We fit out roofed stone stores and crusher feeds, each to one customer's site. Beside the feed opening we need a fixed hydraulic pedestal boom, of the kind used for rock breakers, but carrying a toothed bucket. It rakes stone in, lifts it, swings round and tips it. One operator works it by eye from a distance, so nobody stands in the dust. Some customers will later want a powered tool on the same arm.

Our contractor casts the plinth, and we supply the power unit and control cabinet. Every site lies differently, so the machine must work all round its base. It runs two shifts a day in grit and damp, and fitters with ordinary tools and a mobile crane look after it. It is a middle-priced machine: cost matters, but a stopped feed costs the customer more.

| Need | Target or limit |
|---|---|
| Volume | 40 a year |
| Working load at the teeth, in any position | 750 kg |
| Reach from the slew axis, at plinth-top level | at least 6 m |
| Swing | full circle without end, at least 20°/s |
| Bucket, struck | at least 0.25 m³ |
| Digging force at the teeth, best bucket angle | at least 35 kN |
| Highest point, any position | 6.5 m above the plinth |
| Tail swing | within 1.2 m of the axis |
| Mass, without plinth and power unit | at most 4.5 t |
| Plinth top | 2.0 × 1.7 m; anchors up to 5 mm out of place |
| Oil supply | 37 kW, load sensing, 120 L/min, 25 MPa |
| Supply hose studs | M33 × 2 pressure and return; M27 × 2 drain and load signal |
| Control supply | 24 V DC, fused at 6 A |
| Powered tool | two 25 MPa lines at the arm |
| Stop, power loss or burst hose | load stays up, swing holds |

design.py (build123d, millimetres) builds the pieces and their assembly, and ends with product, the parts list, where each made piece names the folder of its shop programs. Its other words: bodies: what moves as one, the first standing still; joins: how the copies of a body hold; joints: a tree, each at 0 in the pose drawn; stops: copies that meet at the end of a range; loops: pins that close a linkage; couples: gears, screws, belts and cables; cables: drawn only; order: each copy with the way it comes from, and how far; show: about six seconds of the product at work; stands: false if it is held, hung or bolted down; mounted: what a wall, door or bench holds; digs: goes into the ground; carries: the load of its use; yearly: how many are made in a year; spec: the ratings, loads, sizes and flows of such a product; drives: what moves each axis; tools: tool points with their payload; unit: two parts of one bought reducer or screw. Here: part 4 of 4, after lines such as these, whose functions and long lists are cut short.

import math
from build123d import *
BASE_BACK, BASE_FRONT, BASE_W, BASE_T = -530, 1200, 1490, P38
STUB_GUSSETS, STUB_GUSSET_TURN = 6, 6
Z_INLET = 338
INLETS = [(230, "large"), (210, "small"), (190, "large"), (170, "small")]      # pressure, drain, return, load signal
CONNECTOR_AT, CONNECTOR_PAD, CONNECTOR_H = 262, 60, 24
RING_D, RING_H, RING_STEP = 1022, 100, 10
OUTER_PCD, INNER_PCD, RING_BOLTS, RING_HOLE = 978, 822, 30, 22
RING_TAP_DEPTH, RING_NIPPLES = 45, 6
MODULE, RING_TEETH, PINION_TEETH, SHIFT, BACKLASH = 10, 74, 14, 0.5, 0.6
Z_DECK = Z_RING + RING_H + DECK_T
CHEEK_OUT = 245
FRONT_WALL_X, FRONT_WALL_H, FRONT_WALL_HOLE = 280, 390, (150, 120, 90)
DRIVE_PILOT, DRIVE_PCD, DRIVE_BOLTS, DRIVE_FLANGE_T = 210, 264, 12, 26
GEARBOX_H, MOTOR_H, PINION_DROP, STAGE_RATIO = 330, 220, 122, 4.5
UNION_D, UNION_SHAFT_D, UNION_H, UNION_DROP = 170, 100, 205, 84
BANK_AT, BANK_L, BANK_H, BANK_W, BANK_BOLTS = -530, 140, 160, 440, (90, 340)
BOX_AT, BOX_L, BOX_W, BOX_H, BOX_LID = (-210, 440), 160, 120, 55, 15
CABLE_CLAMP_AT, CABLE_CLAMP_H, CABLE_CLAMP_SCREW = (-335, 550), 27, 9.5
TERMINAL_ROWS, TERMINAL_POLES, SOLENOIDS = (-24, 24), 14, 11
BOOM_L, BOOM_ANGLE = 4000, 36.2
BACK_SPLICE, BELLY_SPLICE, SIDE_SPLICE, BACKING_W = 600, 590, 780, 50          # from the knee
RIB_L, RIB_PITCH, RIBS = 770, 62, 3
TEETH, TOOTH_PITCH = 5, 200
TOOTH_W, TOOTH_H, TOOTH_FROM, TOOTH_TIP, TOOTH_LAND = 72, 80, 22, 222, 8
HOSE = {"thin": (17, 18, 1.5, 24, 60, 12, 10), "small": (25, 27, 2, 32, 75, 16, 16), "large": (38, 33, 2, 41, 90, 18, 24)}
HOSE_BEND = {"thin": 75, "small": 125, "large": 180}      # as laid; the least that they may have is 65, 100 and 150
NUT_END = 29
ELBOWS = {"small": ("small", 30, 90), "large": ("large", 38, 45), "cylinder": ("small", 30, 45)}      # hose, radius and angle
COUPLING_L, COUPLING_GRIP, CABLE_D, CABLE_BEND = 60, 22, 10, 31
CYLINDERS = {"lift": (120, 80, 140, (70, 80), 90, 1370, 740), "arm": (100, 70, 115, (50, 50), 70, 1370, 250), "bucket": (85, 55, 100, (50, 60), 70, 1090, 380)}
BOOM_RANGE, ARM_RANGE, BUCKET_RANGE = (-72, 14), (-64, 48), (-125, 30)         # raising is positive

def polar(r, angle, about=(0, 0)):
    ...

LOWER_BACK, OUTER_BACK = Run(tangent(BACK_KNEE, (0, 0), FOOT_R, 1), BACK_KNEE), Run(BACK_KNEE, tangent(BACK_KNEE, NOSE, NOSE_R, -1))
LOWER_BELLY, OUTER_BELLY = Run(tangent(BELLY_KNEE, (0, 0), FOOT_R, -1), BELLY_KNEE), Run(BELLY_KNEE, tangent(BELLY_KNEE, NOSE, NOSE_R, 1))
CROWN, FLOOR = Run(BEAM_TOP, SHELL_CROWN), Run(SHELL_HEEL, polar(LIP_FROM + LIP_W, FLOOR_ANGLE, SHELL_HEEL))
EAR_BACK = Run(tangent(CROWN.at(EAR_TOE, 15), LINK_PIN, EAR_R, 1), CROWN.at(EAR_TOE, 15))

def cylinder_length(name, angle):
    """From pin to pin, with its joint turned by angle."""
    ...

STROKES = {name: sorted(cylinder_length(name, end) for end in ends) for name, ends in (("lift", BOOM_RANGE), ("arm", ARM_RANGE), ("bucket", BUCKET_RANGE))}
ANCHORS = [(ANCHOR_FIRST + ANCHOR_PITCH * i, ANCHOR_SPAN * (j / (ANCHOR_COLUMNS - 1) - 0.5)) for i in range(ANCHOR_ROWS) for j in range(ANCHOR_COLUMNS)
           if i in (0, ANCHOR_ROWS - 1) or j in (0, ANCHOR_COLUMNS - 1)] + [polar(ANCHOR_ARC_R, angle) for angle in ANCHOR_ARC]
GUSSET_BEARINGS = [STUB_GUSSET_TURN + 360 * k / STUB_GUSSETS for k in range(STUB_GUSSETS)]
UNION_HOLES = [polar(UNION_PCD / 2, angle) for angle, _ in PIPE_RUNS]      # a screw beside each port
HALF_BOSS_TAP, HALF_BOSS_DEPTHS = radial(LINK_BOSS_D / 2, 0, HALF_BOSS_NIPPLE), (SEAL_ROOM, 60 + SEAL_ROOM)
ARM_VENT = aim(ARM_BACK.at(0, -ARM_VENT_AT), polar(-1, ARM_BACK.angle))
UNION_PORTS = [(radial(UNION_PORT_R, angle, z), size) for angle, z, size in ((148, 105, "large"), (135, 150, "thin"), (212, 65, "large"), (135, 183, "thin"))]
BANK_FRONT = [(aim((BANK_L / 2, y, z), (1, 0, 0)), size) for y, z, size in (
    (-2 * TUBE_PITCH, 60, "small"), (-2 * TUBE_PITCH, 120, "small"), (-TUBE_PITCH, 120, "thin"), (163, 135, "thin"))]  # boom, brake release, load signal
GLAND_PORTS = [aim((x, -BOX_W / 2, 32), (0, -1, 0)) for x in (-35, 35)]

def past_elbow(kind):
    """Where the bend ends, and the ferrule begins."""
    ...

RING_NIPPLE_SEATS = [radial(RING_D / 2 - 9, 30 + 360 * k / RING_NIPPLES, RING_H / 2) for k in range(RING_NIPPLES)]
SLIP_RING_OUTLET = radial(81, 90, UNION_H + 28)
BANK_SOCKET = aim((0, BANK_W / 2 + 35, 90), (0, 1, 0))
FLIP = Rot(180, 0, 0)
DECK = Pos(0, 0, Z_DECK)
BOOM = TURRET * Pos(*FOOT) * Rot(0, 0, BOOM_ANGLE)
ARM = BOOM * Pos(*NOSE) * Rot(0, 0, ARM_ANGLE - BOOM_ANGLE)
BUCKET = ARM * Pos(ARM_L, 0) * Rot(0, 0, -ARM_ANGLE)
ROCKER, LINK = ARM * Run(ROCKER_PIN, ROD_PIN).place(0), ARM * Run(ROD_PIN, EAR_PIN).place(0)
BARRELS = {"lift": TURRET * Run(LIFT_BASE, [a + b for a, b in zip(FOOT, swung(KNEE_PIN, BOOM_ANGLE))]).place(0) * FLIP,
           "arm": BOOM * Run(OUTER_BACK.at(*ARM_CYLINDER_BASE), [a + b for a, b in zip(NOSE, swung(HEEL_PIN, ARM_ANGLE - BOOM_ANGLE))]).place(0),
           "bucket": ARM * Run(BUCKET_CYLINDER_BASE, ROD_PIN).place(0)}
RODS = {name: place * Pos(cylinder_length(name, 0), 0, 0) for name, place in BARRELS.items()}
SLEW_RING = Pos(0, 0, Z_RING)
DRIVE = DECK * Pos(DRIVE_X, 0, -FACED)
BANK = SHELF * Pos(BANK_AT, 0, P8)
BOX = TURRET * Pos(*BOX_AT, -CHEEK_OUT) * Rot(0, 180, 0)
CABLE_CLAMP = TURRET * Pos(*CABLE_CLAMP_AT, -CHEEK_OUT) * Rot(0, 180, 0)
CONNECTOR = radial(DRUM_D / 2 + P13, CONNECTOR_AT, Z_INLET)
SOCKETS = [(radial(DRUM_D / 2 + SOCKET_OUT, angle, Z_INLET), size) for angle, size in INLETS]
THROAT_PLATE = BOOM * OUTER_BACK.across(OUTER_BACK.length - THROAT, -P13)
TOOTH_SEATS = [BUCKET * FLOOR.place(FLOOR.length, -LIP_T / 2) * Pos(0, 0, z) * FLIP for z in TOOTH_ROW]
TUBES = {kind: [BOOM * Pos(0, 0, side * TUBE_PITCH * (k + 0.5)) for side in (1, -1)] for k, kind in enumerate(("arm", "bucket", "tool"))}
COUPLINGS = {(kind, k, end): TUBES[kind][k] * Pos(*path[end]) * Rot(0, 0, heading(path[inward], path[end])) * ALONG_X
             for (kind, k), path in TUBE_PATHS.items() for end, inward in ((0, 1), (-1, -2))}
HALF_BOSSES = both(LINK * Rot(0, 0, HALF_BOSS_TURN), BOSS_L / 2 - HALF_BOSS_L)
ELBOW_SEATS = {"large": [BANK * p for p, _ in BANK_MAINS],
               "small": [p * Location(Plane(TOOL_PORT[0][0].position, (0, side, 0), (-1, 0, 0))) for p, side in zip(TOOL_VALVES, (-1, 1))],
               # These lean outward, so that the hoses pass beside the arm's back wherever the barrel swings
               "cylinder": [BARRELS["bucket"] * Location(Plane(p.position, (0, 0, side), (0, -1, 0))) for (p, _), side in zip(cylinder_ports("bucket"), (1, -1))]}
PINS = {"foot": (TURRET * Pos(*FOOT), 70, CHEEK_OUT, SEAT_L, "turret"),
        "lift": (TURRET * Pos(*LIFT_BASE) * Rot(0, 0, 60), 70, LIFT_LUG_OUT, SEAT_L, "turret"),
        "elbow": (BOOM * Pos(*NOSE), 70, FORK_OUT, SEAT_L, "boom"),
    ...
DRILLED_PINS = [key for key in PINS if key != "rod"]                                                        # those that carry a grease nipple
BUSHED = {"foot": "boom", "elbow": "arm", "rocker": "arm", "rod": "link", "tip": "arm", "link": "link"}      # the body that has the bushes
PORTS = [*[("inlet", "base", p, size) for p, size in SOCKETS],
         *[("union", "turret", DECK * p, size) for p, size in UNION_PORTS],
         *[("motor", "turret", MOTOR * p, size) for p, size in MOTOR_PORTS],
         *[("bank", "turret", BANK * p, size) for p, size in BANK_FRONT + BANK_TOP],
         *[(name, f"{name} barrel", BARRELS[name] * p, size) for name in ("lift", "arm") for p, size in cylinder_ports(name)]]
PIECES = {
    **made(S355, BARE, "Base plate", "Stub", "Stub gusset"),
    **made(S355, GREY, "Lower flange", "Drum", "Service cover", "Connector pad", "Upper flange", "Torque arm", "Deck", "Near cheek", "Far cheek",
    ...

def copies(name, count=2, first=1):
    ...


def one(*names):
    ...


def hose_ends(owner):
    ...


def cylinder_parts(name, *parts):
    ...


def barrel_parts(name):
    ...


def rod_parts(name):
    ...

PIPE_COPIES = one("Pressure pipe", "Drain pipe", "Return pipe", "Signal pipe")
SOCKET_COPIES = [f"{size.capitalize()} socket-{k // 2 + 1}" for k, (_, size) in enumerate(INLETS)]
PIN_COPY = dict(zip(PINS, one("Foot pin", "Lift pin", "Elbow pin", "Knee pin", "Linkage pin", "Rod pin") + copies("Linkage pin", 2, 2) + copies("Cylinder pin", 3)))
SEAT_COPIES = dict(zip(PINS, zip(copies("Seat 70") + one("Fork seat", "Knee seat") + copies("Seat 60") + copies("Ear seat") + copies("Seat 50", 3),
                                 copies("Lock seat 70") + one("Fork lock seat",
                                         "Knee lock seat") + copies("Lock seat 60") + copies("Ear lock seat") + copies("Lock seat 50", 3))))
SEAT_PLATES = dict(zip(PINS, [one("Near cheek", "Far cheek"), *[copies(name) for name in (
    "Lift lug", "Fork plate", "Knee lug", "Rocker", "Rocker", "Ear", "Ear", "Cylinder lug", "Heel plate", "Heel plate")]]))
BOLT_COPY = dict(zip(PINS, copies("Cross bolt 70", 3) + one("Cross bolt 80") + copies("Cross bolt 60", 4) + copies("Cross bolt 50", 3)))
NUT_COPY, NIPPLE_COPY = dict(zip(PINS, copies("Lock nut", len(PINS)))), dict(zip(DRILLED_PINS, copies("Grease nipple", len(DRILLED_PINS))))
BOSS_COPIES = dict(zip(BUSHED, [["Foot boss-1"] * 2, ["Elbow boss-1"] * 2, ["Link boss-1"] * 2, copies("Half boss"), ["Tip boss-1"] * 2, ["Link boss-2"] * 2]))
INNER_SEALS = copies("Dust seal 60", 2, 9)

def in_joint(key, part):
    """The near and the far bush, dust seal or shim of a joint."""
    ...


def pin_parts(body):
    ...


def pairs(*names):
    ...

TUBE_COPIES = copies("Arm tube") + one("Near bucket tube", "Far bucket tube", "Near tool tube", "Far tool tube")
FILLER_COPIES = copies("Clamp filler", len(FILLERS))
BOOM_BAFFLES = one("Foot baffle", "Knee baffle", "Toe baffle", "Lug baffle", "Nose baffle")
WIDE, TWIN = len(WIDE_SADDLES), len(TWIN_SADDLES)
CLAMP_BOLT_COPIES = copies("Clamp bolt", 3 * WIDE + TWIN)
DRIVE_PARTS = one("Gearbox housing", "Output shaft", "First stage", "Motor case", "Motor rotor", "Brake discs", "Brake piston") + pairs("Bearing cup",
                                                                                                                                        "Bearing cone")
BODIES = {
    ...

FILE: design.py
    "boom": [*one("Knee back", "Knee belly", "Outer back", "Outer belly", "Throat plate", "Foot boss"), *BOOM_BAFFLES, *TUBE_COPIES, *FILLER_COPIES,
             "Vent screw-1",
             *copies("Backing strip", 4),
             *pairs("Knee side", "Outer side", "Back bar", "Belly bar", "Foot doubler", "Fork plate", "Knee lug", "Cylinder lug", "Clamp block"),
             *copies("Tube coupling", len(COUPLINGS)), *copies("Wide saddle", WIDE),
             *copies("Wide cap", WIDE), *copies("Twin saddle", TWIN), *copies("Twin cap", TWIN), *CLAMP_BOLT_COPIES, *pin_parts("boom")],
    "arm": [*one("Arm belly", "Arm back", "Root baffle", "Tip baffle", "Elbow boss", "Tip boss", "Link boss"), "Vent screw-2",
            *pairs("Arm side", "Arm doubler", "Elbow collar", "Heel plate", "Valve pad", "Tool valve"),
            *copies("Arm rib", RIBS), *copies("Valve bolt", 4), *copies("Small hose elbow"), *pin_parts("arm")],
    "rocker": [*copies("Rocker"), *pin_parts("rocker")],
    "link": ["Link web-1", "Link boss-2", *pairs("Link plate", "Half boss", "Link nipple"), *INNER_SEALS, *pin_parts("link")],
    "bucket": [*one("Bucket shell", "Bucket beam", "Beam back", "Lip", "Ear bridge"),
               *pairs("Bucket side", "Side wear plate", "Side cutter", "Ear", "Beam baffle"),
               *copies("Cutter bolt", 6), *copies("Cutter nut", 6),
               *[c for name in ("Wear strap", "Adapter", "Tooth", "Tooth pin") for c in copies(name, TEETH)], *pin_parts("bucket")],
    **{f"{name} barrel": barrel_parts(name) + hose_ends(name) for name in ("lift", "arm")},
    "bucket barrel": barrel_parts("bucket") + copies("Cylinder hose elbow"),
    **{f"{name} rod": rod_parts(name) for name in ("lift", "arm")},
    "bucket rod": rod_parts("bucket") + one("Rod nipple"),
}


# ---------------------------------------------------------------- joins; the pipes are TIG welded and all else MAG; beads and edge bevels are left undrawn
def welds(first, second):
    return [[a, b, "weld"] for a in first for b in second]


def each(first, second, how="weld"):
    return [[a, b, how] for a, b in zip(first, second)]


CHEEKS = one("Near cheek", "Far cheek")
JOINS = [
    *welds(["Stub-1"], ["Base plate-1", "Lower flange-1"]), *welds(copies("Stub gusset", STUB_GUSSETS), one("Stub", "Base plate", "Lower flange")),
    *welds(["Drum-1"], ["Lower flange-2", *one("Upper flange", "Connector pad"), *pairs("Large socket", "Small socket", "Union bracket")]),
    *each(PIPE_COPIES, SOCKET_COPIES), *welds(["Union seat-1"], PIPE_COPIES + copies("Union bracket")),
    *welds(["Deck-1"], [*CHEEKS, "Front wall-1", *pairs("Cheek gusset", "Lift lug")]), *welds(CHEEKS, one("Front wall", "Rear wall")),
    *welds(["Front wall-1"], copies("Lift lug")),
    *each(CHEEKS, copies("Cheek gusset")), *each(CHEEKS, copies("Shelf bracket")), ["Bracket tab-1", "Shelf bracket-1", "weld"],
    ["Union seal-1", "Deck-1", "press"], ["Union seal-1", "Union body-1", "press"],

    *welds(copies("Knee side"), one("Knee back", "Outer back", "Knee belly", "Foot boss", "Foot baffle", "Knee baffle", "Toe baffle")),
    *welds(copies("Outer side"), one("Outer back", "Knee belly", "Outer belly", "Lug baffle", "Nose baffle")),
    *welds(copies("Fork plate"), one("Outer back", "Outer belly", "Throat plate")),
    *each(copies("Knee side"), copies("Outer side")), *each(copies("Outer side"), copies("Fork plate")), *each(copies("Knee side"), copies("Foot doubler")),
    *welds(["Knee back-1"], one("Outer back", "Backing strip", "Foot baffle", "Knee baffle", "Foot boss")),
    *welds(["Outer back-1"], one("Toe baffle", "Lug baffle", "Nose baffle", "Throat plate")), ["Outer belly-1", "Throat plate-1", "weld"],
    *welds(["Knee belly-1"], ["Outer belly-1", "Backing strip-2", "Foot boss-1", *copies("Knee lug")]),
    *each(copies("Knee side"), copies("Backing strip", 2, 3)),
    *[join for side in ("Knee side", "Outer side") for bar in ("Back bar", "Belly bar") for join in each(copies(side), copies(bar))],
    *welds(["Outer back-1"], copies("Cylinder lug") + copies("Twin saddle", TWIN - 2)), *each(copies("Fork plate"), copies("Twin saddle", 2, TWIN - 1)),
    *each(copies("Fork plate"), copies("Clamp block")), *each(copies("Clamp block"), copies("Twin saddle", 2, TWIN - 1)),
    *welds(["Knee back-1"], copies("Wide saddle", WIDE)),
    # The coupling's nut drives a cutting ring into the tube, and can be undone
    *each([tube for tube in TUBE_COPIES for _ in range(2)], copies("Tube coupling", len(COUPLINGS)), "crimp"),
    *[[tube, "Wide cap-1", "clamp"] for tube in TUBE_COPIES[4:] + FILLER_COPIES],
    *[[tube, cap, "clamp"] for tube in TUBE_COPIES for cap in copies("Wide cap", 2, 2)],
    *[[tube, cap, "clamp"] for k, tube in enumerate(TUBE_COPIES[2:]) for cap in copies("Twin cap", TWIN)[k % 2::2]],

    *welds(copies("Arm side"), one("Arm belly", "Arm back", "Root baffle", "Tip baffle", "Elbow boss", "Tip boss", "Link boss")),
    *welds(["Arm back-1"], one("Arm belly", "Root baffle", "Tip baffle", "Tip boss") + copies("Heel plate")),
    *welds(["Arm belly-1"], ["Tip boss-1", *copies("Heel plate"), *copies("Arm rib", RIBS)]),
    *each(copies("Arm side"), copies("Arm doubler")), *each(copies("Arm side"), copies("Valve pad")), *each(copies("Arm doubler"), copies("Elbow collar")),
    *welds(["Elbow boss-1"], pairs("Arm doubler", "Elbow collar")), *welds(["Arm belly-1"], copies("Elbow collar")),
    *welds(copies("Link plate"), ["Link web-1", "Link boss-2"]), *each(copies("Link plate"), copies("Half boss")),

    *welds(copies("Bucket side"), one("Bucket shell", "Bucket beam", "Beam back", "Lip")),
    *welds(["Bucket beam-1"], ["Bucket shell-1", "Beam back-1", *pairs("Ear", "Beam baffle")]), *welds(["Ear bridge-1"], copies("Ear")),
    *welds(["Bucket shell-1"], ["Lip-1", *copies("Ear"), *copies("Wear strap", TEETH)]), *each(copies("Bucket side"), copies("Side wear plate")),
    *welds(["Lip-1"], copies("Adapter", TEETH) + copies("Side wear plate")),
    *each(copies("Tooth pin", TEETH), copies("Adapter", TEETH), "press"),      # the pin is 12.5 when free, and is drawn as it sits
    *each(copies("Tooth pin", TEETH), copies("Tooth", TEETH), "linked"),       # the tooth is captive on nose and pin

    *[join for key in PINS for join in each(SEAT_PLATES[key], SEAT_COPIES[key])],
    *[join for key in BUSHED for part in ("Bush", "Dust seal") for join in each(BOSS_COPIES[key], in_joint(key, part), "press")],
    *each(copies("Half boss"), INNER_SEALS, "press"),
]


# ---------------------------------------------------------------- joints
def point(place):
    return list(place.position)


def way(frame, x, y, z=0):
    return list(((frame * Pos(x, y, z)).position - frame.position).normalized())


def hinge(name, on, moves, place, limits=None, axis=(0, -1, 0)):
    return {"name": name, "type": "hinge", "on": on, "moves": moves, "at": point(place), "axis": list(axis), **({"range": list(limits)} if limits else {})}


def travel(name):
    return [length - cylinder_length(name, 0) for length in STROKES[name]]


JOINTS = [
    hinge("slew", "base", "turret", SLEW_RING * Pos(0, 0, RING_H / 2), (-180, 180), (0, 0, 1)),
    hinge("boom", "turret", "boom", BOOM, BOOM_RANGE), hinge("arm", "boom", "arm", ARM, ARM_RANGE), hinge("bucket", "arm", "bucket", BUCKET, BUCKET_RANGE),
    *[hinge(name, "turret", name, DRIVE, axis=(0, 0, 1)) for name in ("pinion", "first stage", "motor rotor")],
    hinge("rocker", "arm", "rocker", ROCKER), hinge("link", "rocker", "link", LINK),
    *[hinge(f"{name} barrel", on, f"{name} barrel", BARRELS[name]) for name, on in zip(CYLINDERS, ("turret", "boom", "arm"))],
    *[{"name": f"{name} rod", "type": "slide", "on": f"{name} barrel", "moves": f"{name} rod", "at": point(place * Pos(CYLINDERS[name][5], 0, 0)),
       "axis": way(place, 1, 0), "range": travel(name)}
      for name, place in BARRELS.items()],
]
LOOPS = [{"between": [a, b], "at": point(PINS[key][0]), "axis": [0, -1, 0]}
         for a, b, key in (("lift rod", "boom", "knee"), ("arm rod", "arm", "heel"), ("bucket rod", "rocker", "rod"), ("link", "bucket", "link"))]


# ---------------------------------------------------------------- hoses and cables
# The arches behind the boom: x and z where they rise, and at their top. The loops at the elbow: place, heading and lean, on the boom and twice on the arm
HOSE_ARCHES = {"arm": (-740, 2040, -480, 2360), "bucket": (-640, 2020, -480, 2360), "tool": (-680, 1820, -540, 2000)}
HOSE_LOOPS = {"bucket": [(BOOM_L + 170, -100, 140, -115, 0), (320, 80, 145, 10, 0), (420, 220, 160, 100, 0)],
              "tool": [(BOOM_L + 130, -70, 189, -115, 0), (420, -180, 185, 0, 0), (570, -30, 155, 75, -0.15)]}


def mouth(owner, k):
    _, body, place, size = [port for port in PORTS if port[0] == owner][k]
    return body, place * Pos(0, 0, HOSE[size][4])


def elbow_mouth(body, kind, k):
    return body, ELBOW_SEATS[kind][k] * past_elbow(kind) * Pos(0, 0, HOSE[ELBOWS[kind][0]][4] - NUT_END)


def coupling_mouth(kind, k, end):
    return "boom", COUPLINGS[kind, k, end] * Pos(0, 0, COUPLING_L)


def leaves(end):
    return [end[0], point(end[1]), way(end[1], 0, 0, 1)]


def enters(end):
    return [end[0], point(end[1]), way(end[1], 0, 0, -1)]


def via(body, frame, at, toward):
    return [body, point(frame * Pos(*at)), way(frame, *toward)]


def laid(radius, start, corners, end):
    """From start to end on one body, straight between corners that are rounded to radius."""
    points = [Vector(start[1]), *map(Vector, corners), Vector(end[1])]
    through = [start]
    for a, c, b in zip(points, points[1:], points[2:]):
        u, v = (c - a).normalized(), (b - c).normalized()
        leg = radius * math.tan(math.radians(u.get_angle(v) / 2))
        through += [[start[0], list(p), list(w)] for p, w, near in ((c - u * leg, u, a), (c + v * leg, v, b))
                    if (c - near).length > leg + CABLE_D or near not in (points[0], points[-1])]
    return [*through, end]


def hose(size, through):
    return {"d": HOSE[size][0], "finish": "black rubber", "through": through}


def fixed_hose(size, start, corners, end):
    return hose(size, laid(HOSE_BEND[size], leaves(start), corners, enters(end)))


def cable(through):
    return {"d": CABLE_D, "finish": "dark grey plastic", "through": through}


def above(end, other):
    """The corner over one mouth, level with the other."""
    return *point(end[1])[:2], point(other[1])[2]


def supply_hose(k):
    """From the power unit, over the base plate, to the drum."""
    angle, size = INLETS[k]
    floor_end = ["base", [*polar(1350, angle - 40), BASE_T + HOSE[size][0] / 2], [*polar(-1, angle - 55), 0]]
    return hose(size, [floor_end, ["base", [*polar(760, angle - 12), 215], [*polar(-0.75, angle - 40), 0.65]], enters(mouth("inlet", k))])


def main_hose(k):
    """Pressure or return: one wide bend from the rotary union, past the slew drive, up to an elbow on the valve bank."""
    start, end = mouth("union", 2 * k), elbow_mouth("turret", "large", k)
    top = end[0], end[1] * Pos(0, 0, 80)
    return fixed_hose("large", start, [above(top, start), point(top[1])], end)


def signal_hose():
    """The highest load's pressure, from the valve bank to the pump's regulator."""
    start, end = mouth("union", 3), mouth("bank", 3)
    foot = point(start[1] * Pos(0, 0, 90))
    return fixed_hose("thin", start, [foot, (foot[0], *point(end[1])[1:])], end)


def drain_hose():
    start, end = mouth("motor", 2), mouth("union", 1)
    top, foot = point(start[1] * Pos(0, 0, 90)), point(end[1] * Pos(0, 0, 140))
    return fixed_hose("thin", start, [top, (*foot[:2], top[2]), foot], end)


def slew_hose(k):
    """Arches from the top of the valve bank to the top of the motor."""
    start, end = mouth("bank", len(BANK_FRONT) + 2 * len(TUBES) + k), mouth("motor", k)
    top = start[0], start[1] * Pos(0, 0, 95 + 40 * k)
    return fixed_hose("thin", start, [point(top[1]), above(end, top)], end)


def brake_hose():
    start, end = mouth("bank", 2), mouth("motor", 3)
    return fixed_hose("thin", start, [above(end, start)], end)


def lift_hose(k):
    """Down the near cheek, through the front wall, and in a slack loop up the front of the barrel."""
    start, y, z = mouth("bank", k), FRONT_WALL_HOLE[0], Z_DECK + FRONT_WALL_HOLE[1] + 28 * k - 14
    corners = [point(start[1] * Pos(0, 0, 140 + 40 * k)), (-215 + 40 * k, -190, Z_DECK + 205 + 30 * k), (90, -190, z), (210, -y, z)]
    inside = laid(HOSE_BEND["small"], leaves(start), corners, ["turret", [FRONT_WALL_X + 40, -y, z], [1, 0, 0]])
    return hose("small", [*inside, ["turret", [520 - 20 * k, 15 - y - 20 * k, z + 60], [0.65, 0.1, 0.75]], enters(mouth("lift", k))])


def boom_hose(kind, k):
    """Arches from the top of the valve bank to the boom's back."""
    start, end = mouth("bank", len(BANK_FRONT) + 2 * list(TUBES).index(kind) + k), coupling_mouth(kind, k, 0)
    y, (rear, rise, middle, top) = point(end[1])[1], HOSE_ARCHES[kind]
    return hose("small", [leaves(start), ["turret", [rear - 70 * k, y, rise], [-0.1, 0, 1]], ["boom", [middle, y, top], [1, 0, 0]], enters(end)])


def elbow_hose(kind, k):
    """Round the outside of the fork, with a loop that hangs free."""
    side = 1 - 2 * k
    loop = [via(body, frame, (x, y, z * side), (*polar(1, angle), lean * side))
            for (body, frame), (x, y, z, angle, lean) in zip((("boom", BOOM), ("arm", ARM), ("arm", ARM)), HOSE_LOOPS[kind])]
    end = elbow_mouth("arm", "small", k) if kind == "tool" else elbow_mouth("bucket barrel", "cylinder", k)
    return hose("small", [leaves(coupling_mouth(kind, k, -1)), *loop, enters(end)])


def gland_mouth(k):
    return "turret", BOX * GLAND_PORTS[k] * Pos(0, 0, 26)


def terminal(k):
    return "turret", BOX * GLAND_PORTS[k] * Pos(0, 0, -BOX_W / 2 - TERMINAL_ROWS[k])


GLAND_DROP, BANK_PLUG = gland_mouth(1)[1] * Pos(0, 0, 45), ("turret", BANK * BANK_SOCKET)
CLAMP_X, CLAMP_Y, _ = point(CABLE_CLAMP * Pos(0, 0, CABLE_CLAMP_H / 2))
PLUG_OUTLET = "base", CONNECTOR * Pos(0, -64, CONNECTOR_H / 2) * Rot(90, 0, 0)
# Oil: the power unit (37 kW, with a load-sensing, power-limited pump of 120 L/min and 25 MPa, relief valve, filter and cooler; left out) is joined through
#   the drum and the rotary union by pressure, return, case drain and the load signal that strokes its pump. The valve bank reduces its own pilot oil.
#   Each spool passes no more than its joint's speed asks, 100 L/min at most: 7 to 8 m/s in tubes and working hoses, and 4 to 5 in pressure and return.
#   A hose hangs free between its ends: the points between only shape it
# Rail: 24 V DC, fused at 6 A, from the cabinet (left out), which holds the joystick's low-side amplifiers and the two-channel stop relay. The stop button
#   drops the pump's contactor and this rail: the spools centre, the counterbalance valves shut and the slew brake sets.
# One cable of 14 x 0.75 mm2 runs from the connector up the union's stem to the slip ring, on to the terminal board, and from there to the valve bank's socket:
#   slew motor: section 3, solenoids 1 and 2; boom: section 1, solenoids 3 and 4; arm: section 2, solenoids 5 and 6; bucket: section 4, solenoids 7 and 8;
#   tool lines: section 5, solenoids 9 and 10; slew brake release: solenoid 11. Each takes 0.8 A, and five work at once at most.
#   Two cores carry the rail, and one is 0 V.
# There are no encoders: the operator closes the loop by eye.
CABLES = [
    *[supply_hose(k) for k in range(len(INLETS))],
    main_hose(0), main_hose(1), signal_hose(), drain_hose(), slew_hose(0), slew_hose(1), brake_hose(),
    *[lift_hose(k) for k in range(2)], *[boom_hose(kind, k) for kind in TUBES for k in range(2)],
    *[hose("small", [leaves(coupling_mouth("arm", k, -1)),
                     via("boom", BOOM, (*OUTER_BACK.at(690, 310 - 40 * k), 27 - 54 * k), (*polar(1, OUTER_BACK.angle), 0)), enters(mouth("arm", k))])
      for k in range(2)],
    *[elbow_hose(kind, k) for kind in ("bucket", "tool") for k in range(2)],
    cable([["base", [*polar(1250, 205), BASE_T + CABLE_D / 2], [*polar(-1, 185), 0.1]], ["base", [*polar(800, 214), 110], [0.9, -0.1, 0.35]],
           ["base", [*polar(560, 228), 250], [0.85, -0.1, 0.5]], enters(PLUG_OUTLET)]),
    cable(laid(CABLE_BEND, leaves(("base", CONNECTOR * FLIP)),
               [(*polar(200, CONNECTOR_AT), Z_INLET), (*polar(90, CONNECTOR_AT), Z_INLET - 50), (0, 0, Z_INLET - 50)],
               ["base", [0, 0, Z_DECK + UNION_H + 10], [0, 0, 1]])),
    cable(laid(CABLE_BEND, leaves(("turret", DECK * SLIP_RING_OUTLET)),
               [(0, CHEEK_OUT + 32, point(DECK * SLIP_RING_OUTLET)[2]), above(gland_mouth(0), ("turret", DECK * SLIP_RING_OUTLET))], enters(gland_mouth(0)))
          + [enters(terminal(0))]),
    cable([leaves(terminal(1))] + laid(CABLE_BEND, leaves(gland_mouth(1)),
                                       [point(GLAND_DROP), (CLAMP_X, CLAMP_Y, point(GLAND_DROP)[2]), (CLAMP_X, CLAMP_Y, point(BANK_PLUG[1])[2]),
                                        above(("turret", Pos(BANK_AT, 320)), BANK_PLUG)],
                                       enters(BANK_PLUG))),
]


# ---------------------------------------------------------------- order of assembly
ABOVE, BELOW, NEAR, FAR = [0, 0, 1], [0, 0, -1], [0, -1, 0], [0, 1, 0]


def put(names, side=None, distance=300):
    return {"put": [names] if isinstance(names, str) else list(names), **({"from": list(side), "travel": distance} if side else {})}


def singly(names, side, distance):
    return [put(name, side, distance) for name in names]


def sides(names, distance=300):
    return [put(names[0], NEAR, distance), put(names[1], FAR, distance)]


def screwed(names, places, distance=100):
    return [put(name, way(place, 0, 0, 1), distance) for name, place in zip(names, places)]


def lowered(name, side, distance):
    """From above, and then in from side."""
    return {"put": [name], "path": [[distance * c for c in side], [0, 0, 400]]}


def fit_hose_ends(owner):
    return screwed(hose_ends(owner), [place for name, _, place, _ in PORTS if name == owner], 20)


def fit_union_ends():
    """Through the cheek's window on their own side, and back toward the slew drive."""
    return [{"put": [name], "path": [[20 * c for c in way(place, 0, 0, 1)], [0, math.copysign(75, place.position.Y), 0], [130, 0, 0],
                                     [0, math.copysign(300, place.position.Y), 0]]} for name, (place, _) in zip(hose_ends("union"), UNION_PORTS)]


def fit_seats(*keys):
    return [step for key in keys for step in sides(SEAT_COPIES[key], 200)]


def fit_bushes(*keys):
    return [step for part in ("Bush", "Dust seal") for key in keys for step in sides(in_joint(key, part), 120)]


def fit_shims(key, side):
    return [put(in_joint(key, "Shim"), side, 200)]


def fit_pin(key):
    place = PINS[key][0]
    return [put(PIN_COPY[key], NEAR, 600), put(BOLT_COPY[key], way(place, 1, 0), 135), put(NUT_COPY[key], way(place, -1, 0), 25),
            *([put(NIPPLE_COPY[key], NEAR, 20)] if key in DRILLED_PINS else [])]


def left_of(frame, run, side=1):
    return way(frame, *polar(side, run.angle + 90))


def group(name, *steps):
    return {"group": name, "steps": list(steps)}


LOWER_OUT, OUTER_OUT = left_of(BOOM, LOWER_BACK), left_of(BOOM, OUTER_BACK)
# Stub, pedestal, turret, boom, arm, rockers and link are stress relieved at 600 C, boom and arm with their vents open.
# The bucket stays out of the furnace, which would soften its wear steel and adapters: these are welded warm, and never pass 250 C.
# Each weldment is then faced, bored in line and painted before its vent screw, bushes and fittings go on, and hoses and cables are laid before the covers.
# The pedestal's pipes are pickled, flushed and tried at 37.5 MPa in the shop. The rotary union goes in through the deck; with the boom on,
# it is lifted off its seat, tipped, and drawn out through the far cheek's window.
ORDER = [
    group("stub", put("Base plate-1"), put("Stub-1", ABOVE), put("Lower flange-1", ABOVE),
          *[put(name, [*polar(1, angle), 0]) for name, angle in zip(copies("Stub gusset", STUB_GUSSETS), GUSSET_BEARINGS)]),
    group("pedestal", put("Drum-1"), put(copies("Union bracket"), ABOVE), put("Lower flange-2", BELOW), put("Upper flange-1", ABOVE),
          *screwed(SOCKET_COPIES, [p for p, _ in SOCKETS]), put("Connector pad-1", way(CONNECTOR, 0, 0, 1), 50),
          *[lowered(PIPE_COPIES[k], way(SOCKETS[k][0], 0, 0, -1), 24) for k in (0, 3, 1, 2)], put("Union seat-1", ABOVE, 50)),
    group("turret", put("Deck-1"), put("Front wall-1", ABOVE, 500), put(copies("Lift lug"), [1, 0, 0]), *fit_seats("lift"), *sides(CHEEKS),
          put("Rear wall-1", ABOVE, 500),
          *sides(copies("Cheek gusset")), put(copies("Shelf bracket"), [-1, 0, 0]), put("Bracket tab-1", NEAR, 20), *fit_seats("foot"),
          put("Name plate-1", NEAR, 20), put(copies("Name plate screw", 4), NEAR, 20), put("Gear nipple-1", ABOVE, 20),
          put("Hose grommet-1", [1, 0, 0], 40)),
    group("slew drive", put(DRIVE_PARTS), put("Pinion-1", BELOW, 100), put("End plate-1", BELOW, 30), put(copies("End plate bolt"), BELOW, 50)),
    group("rotary union", put(one("Union body", "Union stem", "Slip ring case", "Slip ring core")), put(copies("Port O-ring", len(INLETS)), BELOW, 20)),
    group("boom", put("Knee back-1"), put("Backing strip-1", left_of(BOOM, OUTER_BACK, -1)), put("Outer back-1", OUTER_OUT), put("Knee side-1", NEAR),
          put("Backing strip-3", FAR),
          put("Outer side-1", NEAR), put("Back bar-1", way(BOOM, 0, -1), 50), put("Belly bar-1", FAR, 400), put(BOOM_BAFFLES, FAR, 400),
          put(["Back bar-2", "Belly bar-2"], FAR),
          put("Knee side-2", FAR),
          {"put": ["Backing strip-4"], "path": [[BACKING_W * c for c in way(BOOM, *polar(1, OUTER_BACK.angle))], [0, 300, 0]]},
          put("Outer side-2", FAR), *sides(copies("Fork plate")),
          put("Throat plate-1", left_of(BOOM, OUTER_BACK, -1), 400), put("Foot boss-1", NEAR, 450), put("Knee belly-1", way(BOOM, 0, -1), 600),
          put("Backing strip-2", way(BOOM, *polar(1, OUTER_BELLY.angle)), 60), put("Outer belly-1", left_of(BOOM, OUTER_BELLY, -1)),
          *sides(copies("Foot doubler")),
          put(copies("Knee lug"), way(BOOM, 0, -1), 400), put(copies("Cylinder lug"), OUTER_OUT), *fit_seats("knee", "elbow", "arm base"),
          *sides(copies("Clamp block"), 50), put(copies("Wide saddle", WIDE), LOWER_OUT), put(copies("Twin saddle", TWIN), OUTER_OUT), *fit_bushes("foot"),
          put("Vent screw-1", way(THROAT_PLATE, 0, 0, 1), 20),
          *[{"put": [name], "path": [[20 * c for c in way(BOOM, 0, 1)], [0, (-300, 300)[k % 2], 0]]} for k, name in enumerate(TUBE_COPIES)],
          put(FILLER_COPIES, LOWER_OUT, 30), put(copies("Wide cap", WIDE), LOWER_OUT, 60), put(copies("Twin cap", TWIN), OUTER_OUT, 60),
          put(CLAMP_BOLT_COPIES[:3 * WIDE], LOWER_OUT, 60), put(CLAMP_BOLT_COPIES[3 * WIDE:], OUTER_OUT, 60),
          *screwed(copies("Tube coupling", len(COUPLINGS)), COUPLINGS.values(), 30)),
    group("arm", put("Arm back-1"), put("Arm side-1", NEAR), put(one("Root baffle", "Tip baffle"), FAR), put("Arm side-2", FAR),
          put(one("Elbow boss", "Link boss", "Tip boss"), NEAR),
          put("Arm belly-1", way(ARM, -1, -1), 500), *sides(copies("Arm doubler")), *sides(copies("Elbow collar"), 50),
          put(copies("Heel plate"), way(ARM, -1, 0.3), 700),
          *fit_seats("heel", "bucket base"),
          put(copies("Arm rib", RIBS), way(ARM, 0, -1), 50), *sides(copies("Valve pad"), 50), *fit_bushes("elbow", "rocker", "tip"),
          put("Vent screw-2", way(ARM * ARM_VENT, 0, 0, 1), 20), *sides(copies("Tool valve"), 50),
          put(copies("Valve bolt"), NEAR, 70), put(copies("Valve bolt", 2, 3), FAR, 70), *screwed(copies("Small hose elbow"), ELBOW_SEATS["small"], 20)),
    group("link", put("Link web-1"), *sides(copies("Link plate")), put("Link boss-2", way(LINK, 1, 0)), put(copies("Half boss"), way(LINK, -1, 0)),
          *fit_bushes("rod", "link"),
          put(INNER_SEALS[0], FAR, 20), put(INNER_SEALS[1], NEAR, 20), *screwed(copies("Link nipple"), [p * HALF_BOSS_TAP for p in HALF_BOSSES], 20)),
    *[group(name, put(f"Rocker-{k + 1}"), put([SEAT_COPIES[key][k] for key in ("rocker", "rod")], (NEAR, FAR)[k], 100))
      for k, name in enumerate(("near rocker", "far rocker"))],
    # The adapters are welded all round while the lip lies free on the bench
    group("lip", put("Lip-1"), put(copies("Adapter", TEETH), way(TOOTH_SEATS[0], 1, 0), 150)),
    group("bucket", put("Bucket beam-1"), put(copies("Beam baffle"), way(BUCKET, 1, 0)), put("Beam back-1", way(BUCKET, 1, 0)),
          put("Bucket shell-1", way(BUCKET, 1, 0)), put("@lip", left_of(BUCKET, FLOOR)), *sides(copies("Bucket side")),
          *sides(copies("Side wear plate")), put(copies("Wear strap", TEETH), way(BUCKET, 1, 0.4)), put(copies("Ear"), way(BUCKET, -1, -0.03), 500),
          put("Ear bridge-1", left_of(BUCKET, EAR_BACK), 50), *fit_seats("tip", "link"),
          *[step for k in (2, 1, 3, 0, 4) for step in (put(f"Tooth-{k + 1}", way(TOOTH_SEATS[k], 1, 0), 120),
                                                       put(f"Tooth pin-{k + 1}", NEAR if k < 3 else FAR, 80))],
          *sides(copies("Side cutter"), 50), put(copies("Cutter bolt", 6)[::2], NEAR, 80), put(copies("Cutter bolt", 6)[1::2], FAR, 80),
          put(copies("Cutter nut", 6)[::2], FAR, 40), put(copies("Cutter nut", 6)[1::2], NEAR, 40)),

    group("base", put("@stub"), put("@pedestal", ABOVE), *singly(copies("Flange washer", RING_BOLTS), BELOW, 20),
          *singly(copies("Flange bolt", RING_BOLTS), BELOW, 102), *singly(copies("Flange washer", RING_BOLTS, RING_BOLTS + 1), ABOVE, 35),
          *singly(copies("Flange nut", RING_BOLTS), ABOVE, 30)),

    put(copies("Anchor stud", len(ANCHORS))), put("@base", ABOVE),
    *singly(copies("Anchor washer", len(ANCHORS)) + copies("Anchor nut", 2 * len(ANCHORS)), ABOVE, 80),
    put(one("Inner ring", "Outer ring", "Ball row", "Upper lip seal", "Lower lip seal"), ABOVE, 500),
    *screwed(copies("Ring nipple", RING_NIPPLES), RING_NIPPLE_SEATS, 30),
    *singly(copies("Ring washer", RING_BOLTS), BELOW, 20), *singly(copies("Inner ring bolt", RING_BOLTS), BELOW, 82),
    put("@turret", ABOVE, 500), *singly(copies("Heavy washer", RING_BOLTS), BELOW, 20), *singly(copies("Outer ring bolt", RING_BOLTS), BELOW, 132),
    put("@rotary union", ABOVE, 900), put(copies("Union bolt", len(UNION_HOLES)), ABOVE, 150),
    put("Union seal-1", ABOVE, 308), put("Torque arm-1", [1, 0, 0], 25), put(copies("Torque arm bolt"), ABOVE, 50),
    put("Connector-1", way(CONNECTOR, 0, 0, 1), 50), put(copies("Connector screw"), way(CONNECTOR, 0, 0, 1), 60), *fit_hose_ends("inlet"),
    put("Shelf-1", ABOVE), put(copies("Shelf bolt", 4), ABOVE, 40), put("Valve bank-1", ABOVE), put(copies("Bank bolt", 4), BELOW, 40),
    put("@slew drive", ABOVE, 1000), *singly(copies("Drive screw", DRIVE_BOLTS), ABOVE, 65),
    *[lowered(name, [1, 0, 0], 20) for name in copies("Large hose elbow")], *fit_union_ends(), *fit_hose_ends("motor"), *fit_hose_ends("bank"),
    put("Service cover-1", ABOVE, 30), put(copies("Cover screw", 4), ABOVE, 25),
    put("Junction box-1", FAR), put(copies("Box screw", 4), FAR, 30), *screwed(copies("Cable gland"), [BOX * p for p in GLAND_PORTS], 20),
    put("Terminal board-1", FAR, 80),
    put(copies("Board screw", 4), FAR, 80), put("Junction lid-1", FAR, 30), put(copies("Lid screw", 4), FAR, 40),
    *singly(one("Cable clamp", "Cable clamp screw"), FAR, 40),
    put("@boom", ABOVE, 500), *fit_shims("foot", ABOVE), *fit_pin("foot"),
    put(barrel_parts("lift") + rod_parts("lift"), way(BARRELS["lift"], 0, 1), 400), *fit_pin("lift"), *fit_pin("knee"), *fit_hose_ends("lift"),
    put("@arm", [1, 0, 0], 500), *fit_shims("elbow", [1, 0, 0]), *fit_pin("elbow"),
    put(barrel_parts("arm") + rod_parts("arm"), way(BARRELS["arm"], 0, 1), 400), *fit_pin("arm base"), *fit_pin("heel"), *fit_hose_ends("arm"),
    put("@bucket", way(ARM, 1, -0.6), 500), *fit_shims("tip", way(BUCKET, -1, 0)), *fit_pin("tip"),
    put("@link", way(ARM, 0, 1), 400), *fit_shims("link", ABOVE), *fit_pin("link"),
    put(barrel_parts("bucket") + rod_parts("bucket"), way(BARRELS["bucket"], 0, 1), 400), *fit_pin("bucket base"),

    *screwed(copies("Cylinder hose elbow"), ELBOW_SEATS["cylinder"], 20), put("Rod nipple-1", way(RODS["bucket"], 0, 1), 20),
    put("@near rocker", NEAR), put("@far rocker", FAR), *fit_shims("rocker", way(ARM, 0, -1)), *fit_shims("rod", way(ARM, 0, 1)), *fit_pin("rocker"),
    *fit_pin("rod"),
]

product = {
    "name": "Pedestal boom with bucket",
    "yearly": 40,
    "pieces": PIECES,
    "bodies": BODIES,
    "joins": JOINS,
    "joints": JOINTS,
    "loops": LOOPS,
    "stops": [{"joint": f"{name} rod", "at": at, "between": cylinder_parts(name, "piston", part)} for name in CYLINDERS
              for at, part in zip(travel(name), ("barrel", "gland"))],
    "couples": [{"follows": "pinion", "drive": "slew", "ratio": -RING_TEETH / PINION_TEETH, "between": one("Pinion", "Inner ring")},
                {"follows": "first stage", "drive": "pinion", "ratio": STAGE_RATIO, "between": one("First stage", "Output shaft"), "unit": True},
                {"follows": "motor rotor", "drive": "first stage", "ratio": STAGE_RATIO, "between": one("Motor rotor", "First stage"), "unit": True}],
    # Slew: 63 cm3 at 18 and 23 MPa through 107 : 1. Cylinders: 25 MPa, less friction and back pressure. Their levers change with the angle: the boom
    # has 93 to 170 kN m, the arm 41 to 100 inward and 20 to 49 outward, the bucket 13 to 47 curling and 7 to 26 tipping. Rated is what each still
    # gives where its load is greatest, peak its most, and brake is its counterbalance valve
    "drives": [{"joint": "slew", "by": one("Motor case", "Motor rotor"), "rated": 15000, "peak": 20000, "speed": 24, "brake": True},
               {"joint": "boom", "by": cylinder_parts("lift", "barrel", "rod"), "rated": 160000, "peak": 170000, "speed": 12, "brake": True},
               {"joint": "arm", "by": cylinder_parts("arm", "barrel", "rod"), "rated": 37000, "peak": 100000, "speed": 22, "brake": True},
               {"joint": "bucket", "by": cylinder_parts("bucket", "barrel", "rod"), "rated": 13000, "peak": 47000, "speed": 35, "brake": True}],
    "tools": [{"on": "Tooth-3", "at": point(TOOTH_SEATS[2] * Pos(TOOTH_TIP, 0, 0)), "payload_kg": 750}],
    "cables": CABLES,
    "order": ORDER,
    "show": [{"move": {"boom": -22, "arm": 35, "bucket": 20}, "seconds": 1.2}, {"move": {"boom": -14, "arm": -25, "bucket": -85}, "seconds": 1.5},
             {"move": {"boom": 8, "slew": 70, "bucket": -110}, "seconds": 1.5}, {"move": {"arm": 20, "bucket": 10}, "seconds": 1.0},
             {"move": {"slew": 0, "boom": 0, "arm": 0, "bucket": 0}, "seconds": 1.3}],
    "stands": False,
    "mounted": ["Base plate-1", *copies("Anchor stud", len(ANCHORS))],
    "digs": BODIES["bucket"],
    "carries": [{"on": ["Bucket shell-1"], "newtons": 7400}],
    "spec": {"grams": 3900000, "volts": 24,
             "flows": [{"of": "hydraulic oil", "bar": bar, "bore": 20, "in": point(mouth("inlet", k)[1] * Pos(0, 0, -10)),
                        "out": point(mouth("union", k)[1] * Pos(0, 0, -10))} for k, bar in ((0, 250), (2, 20))]},
}
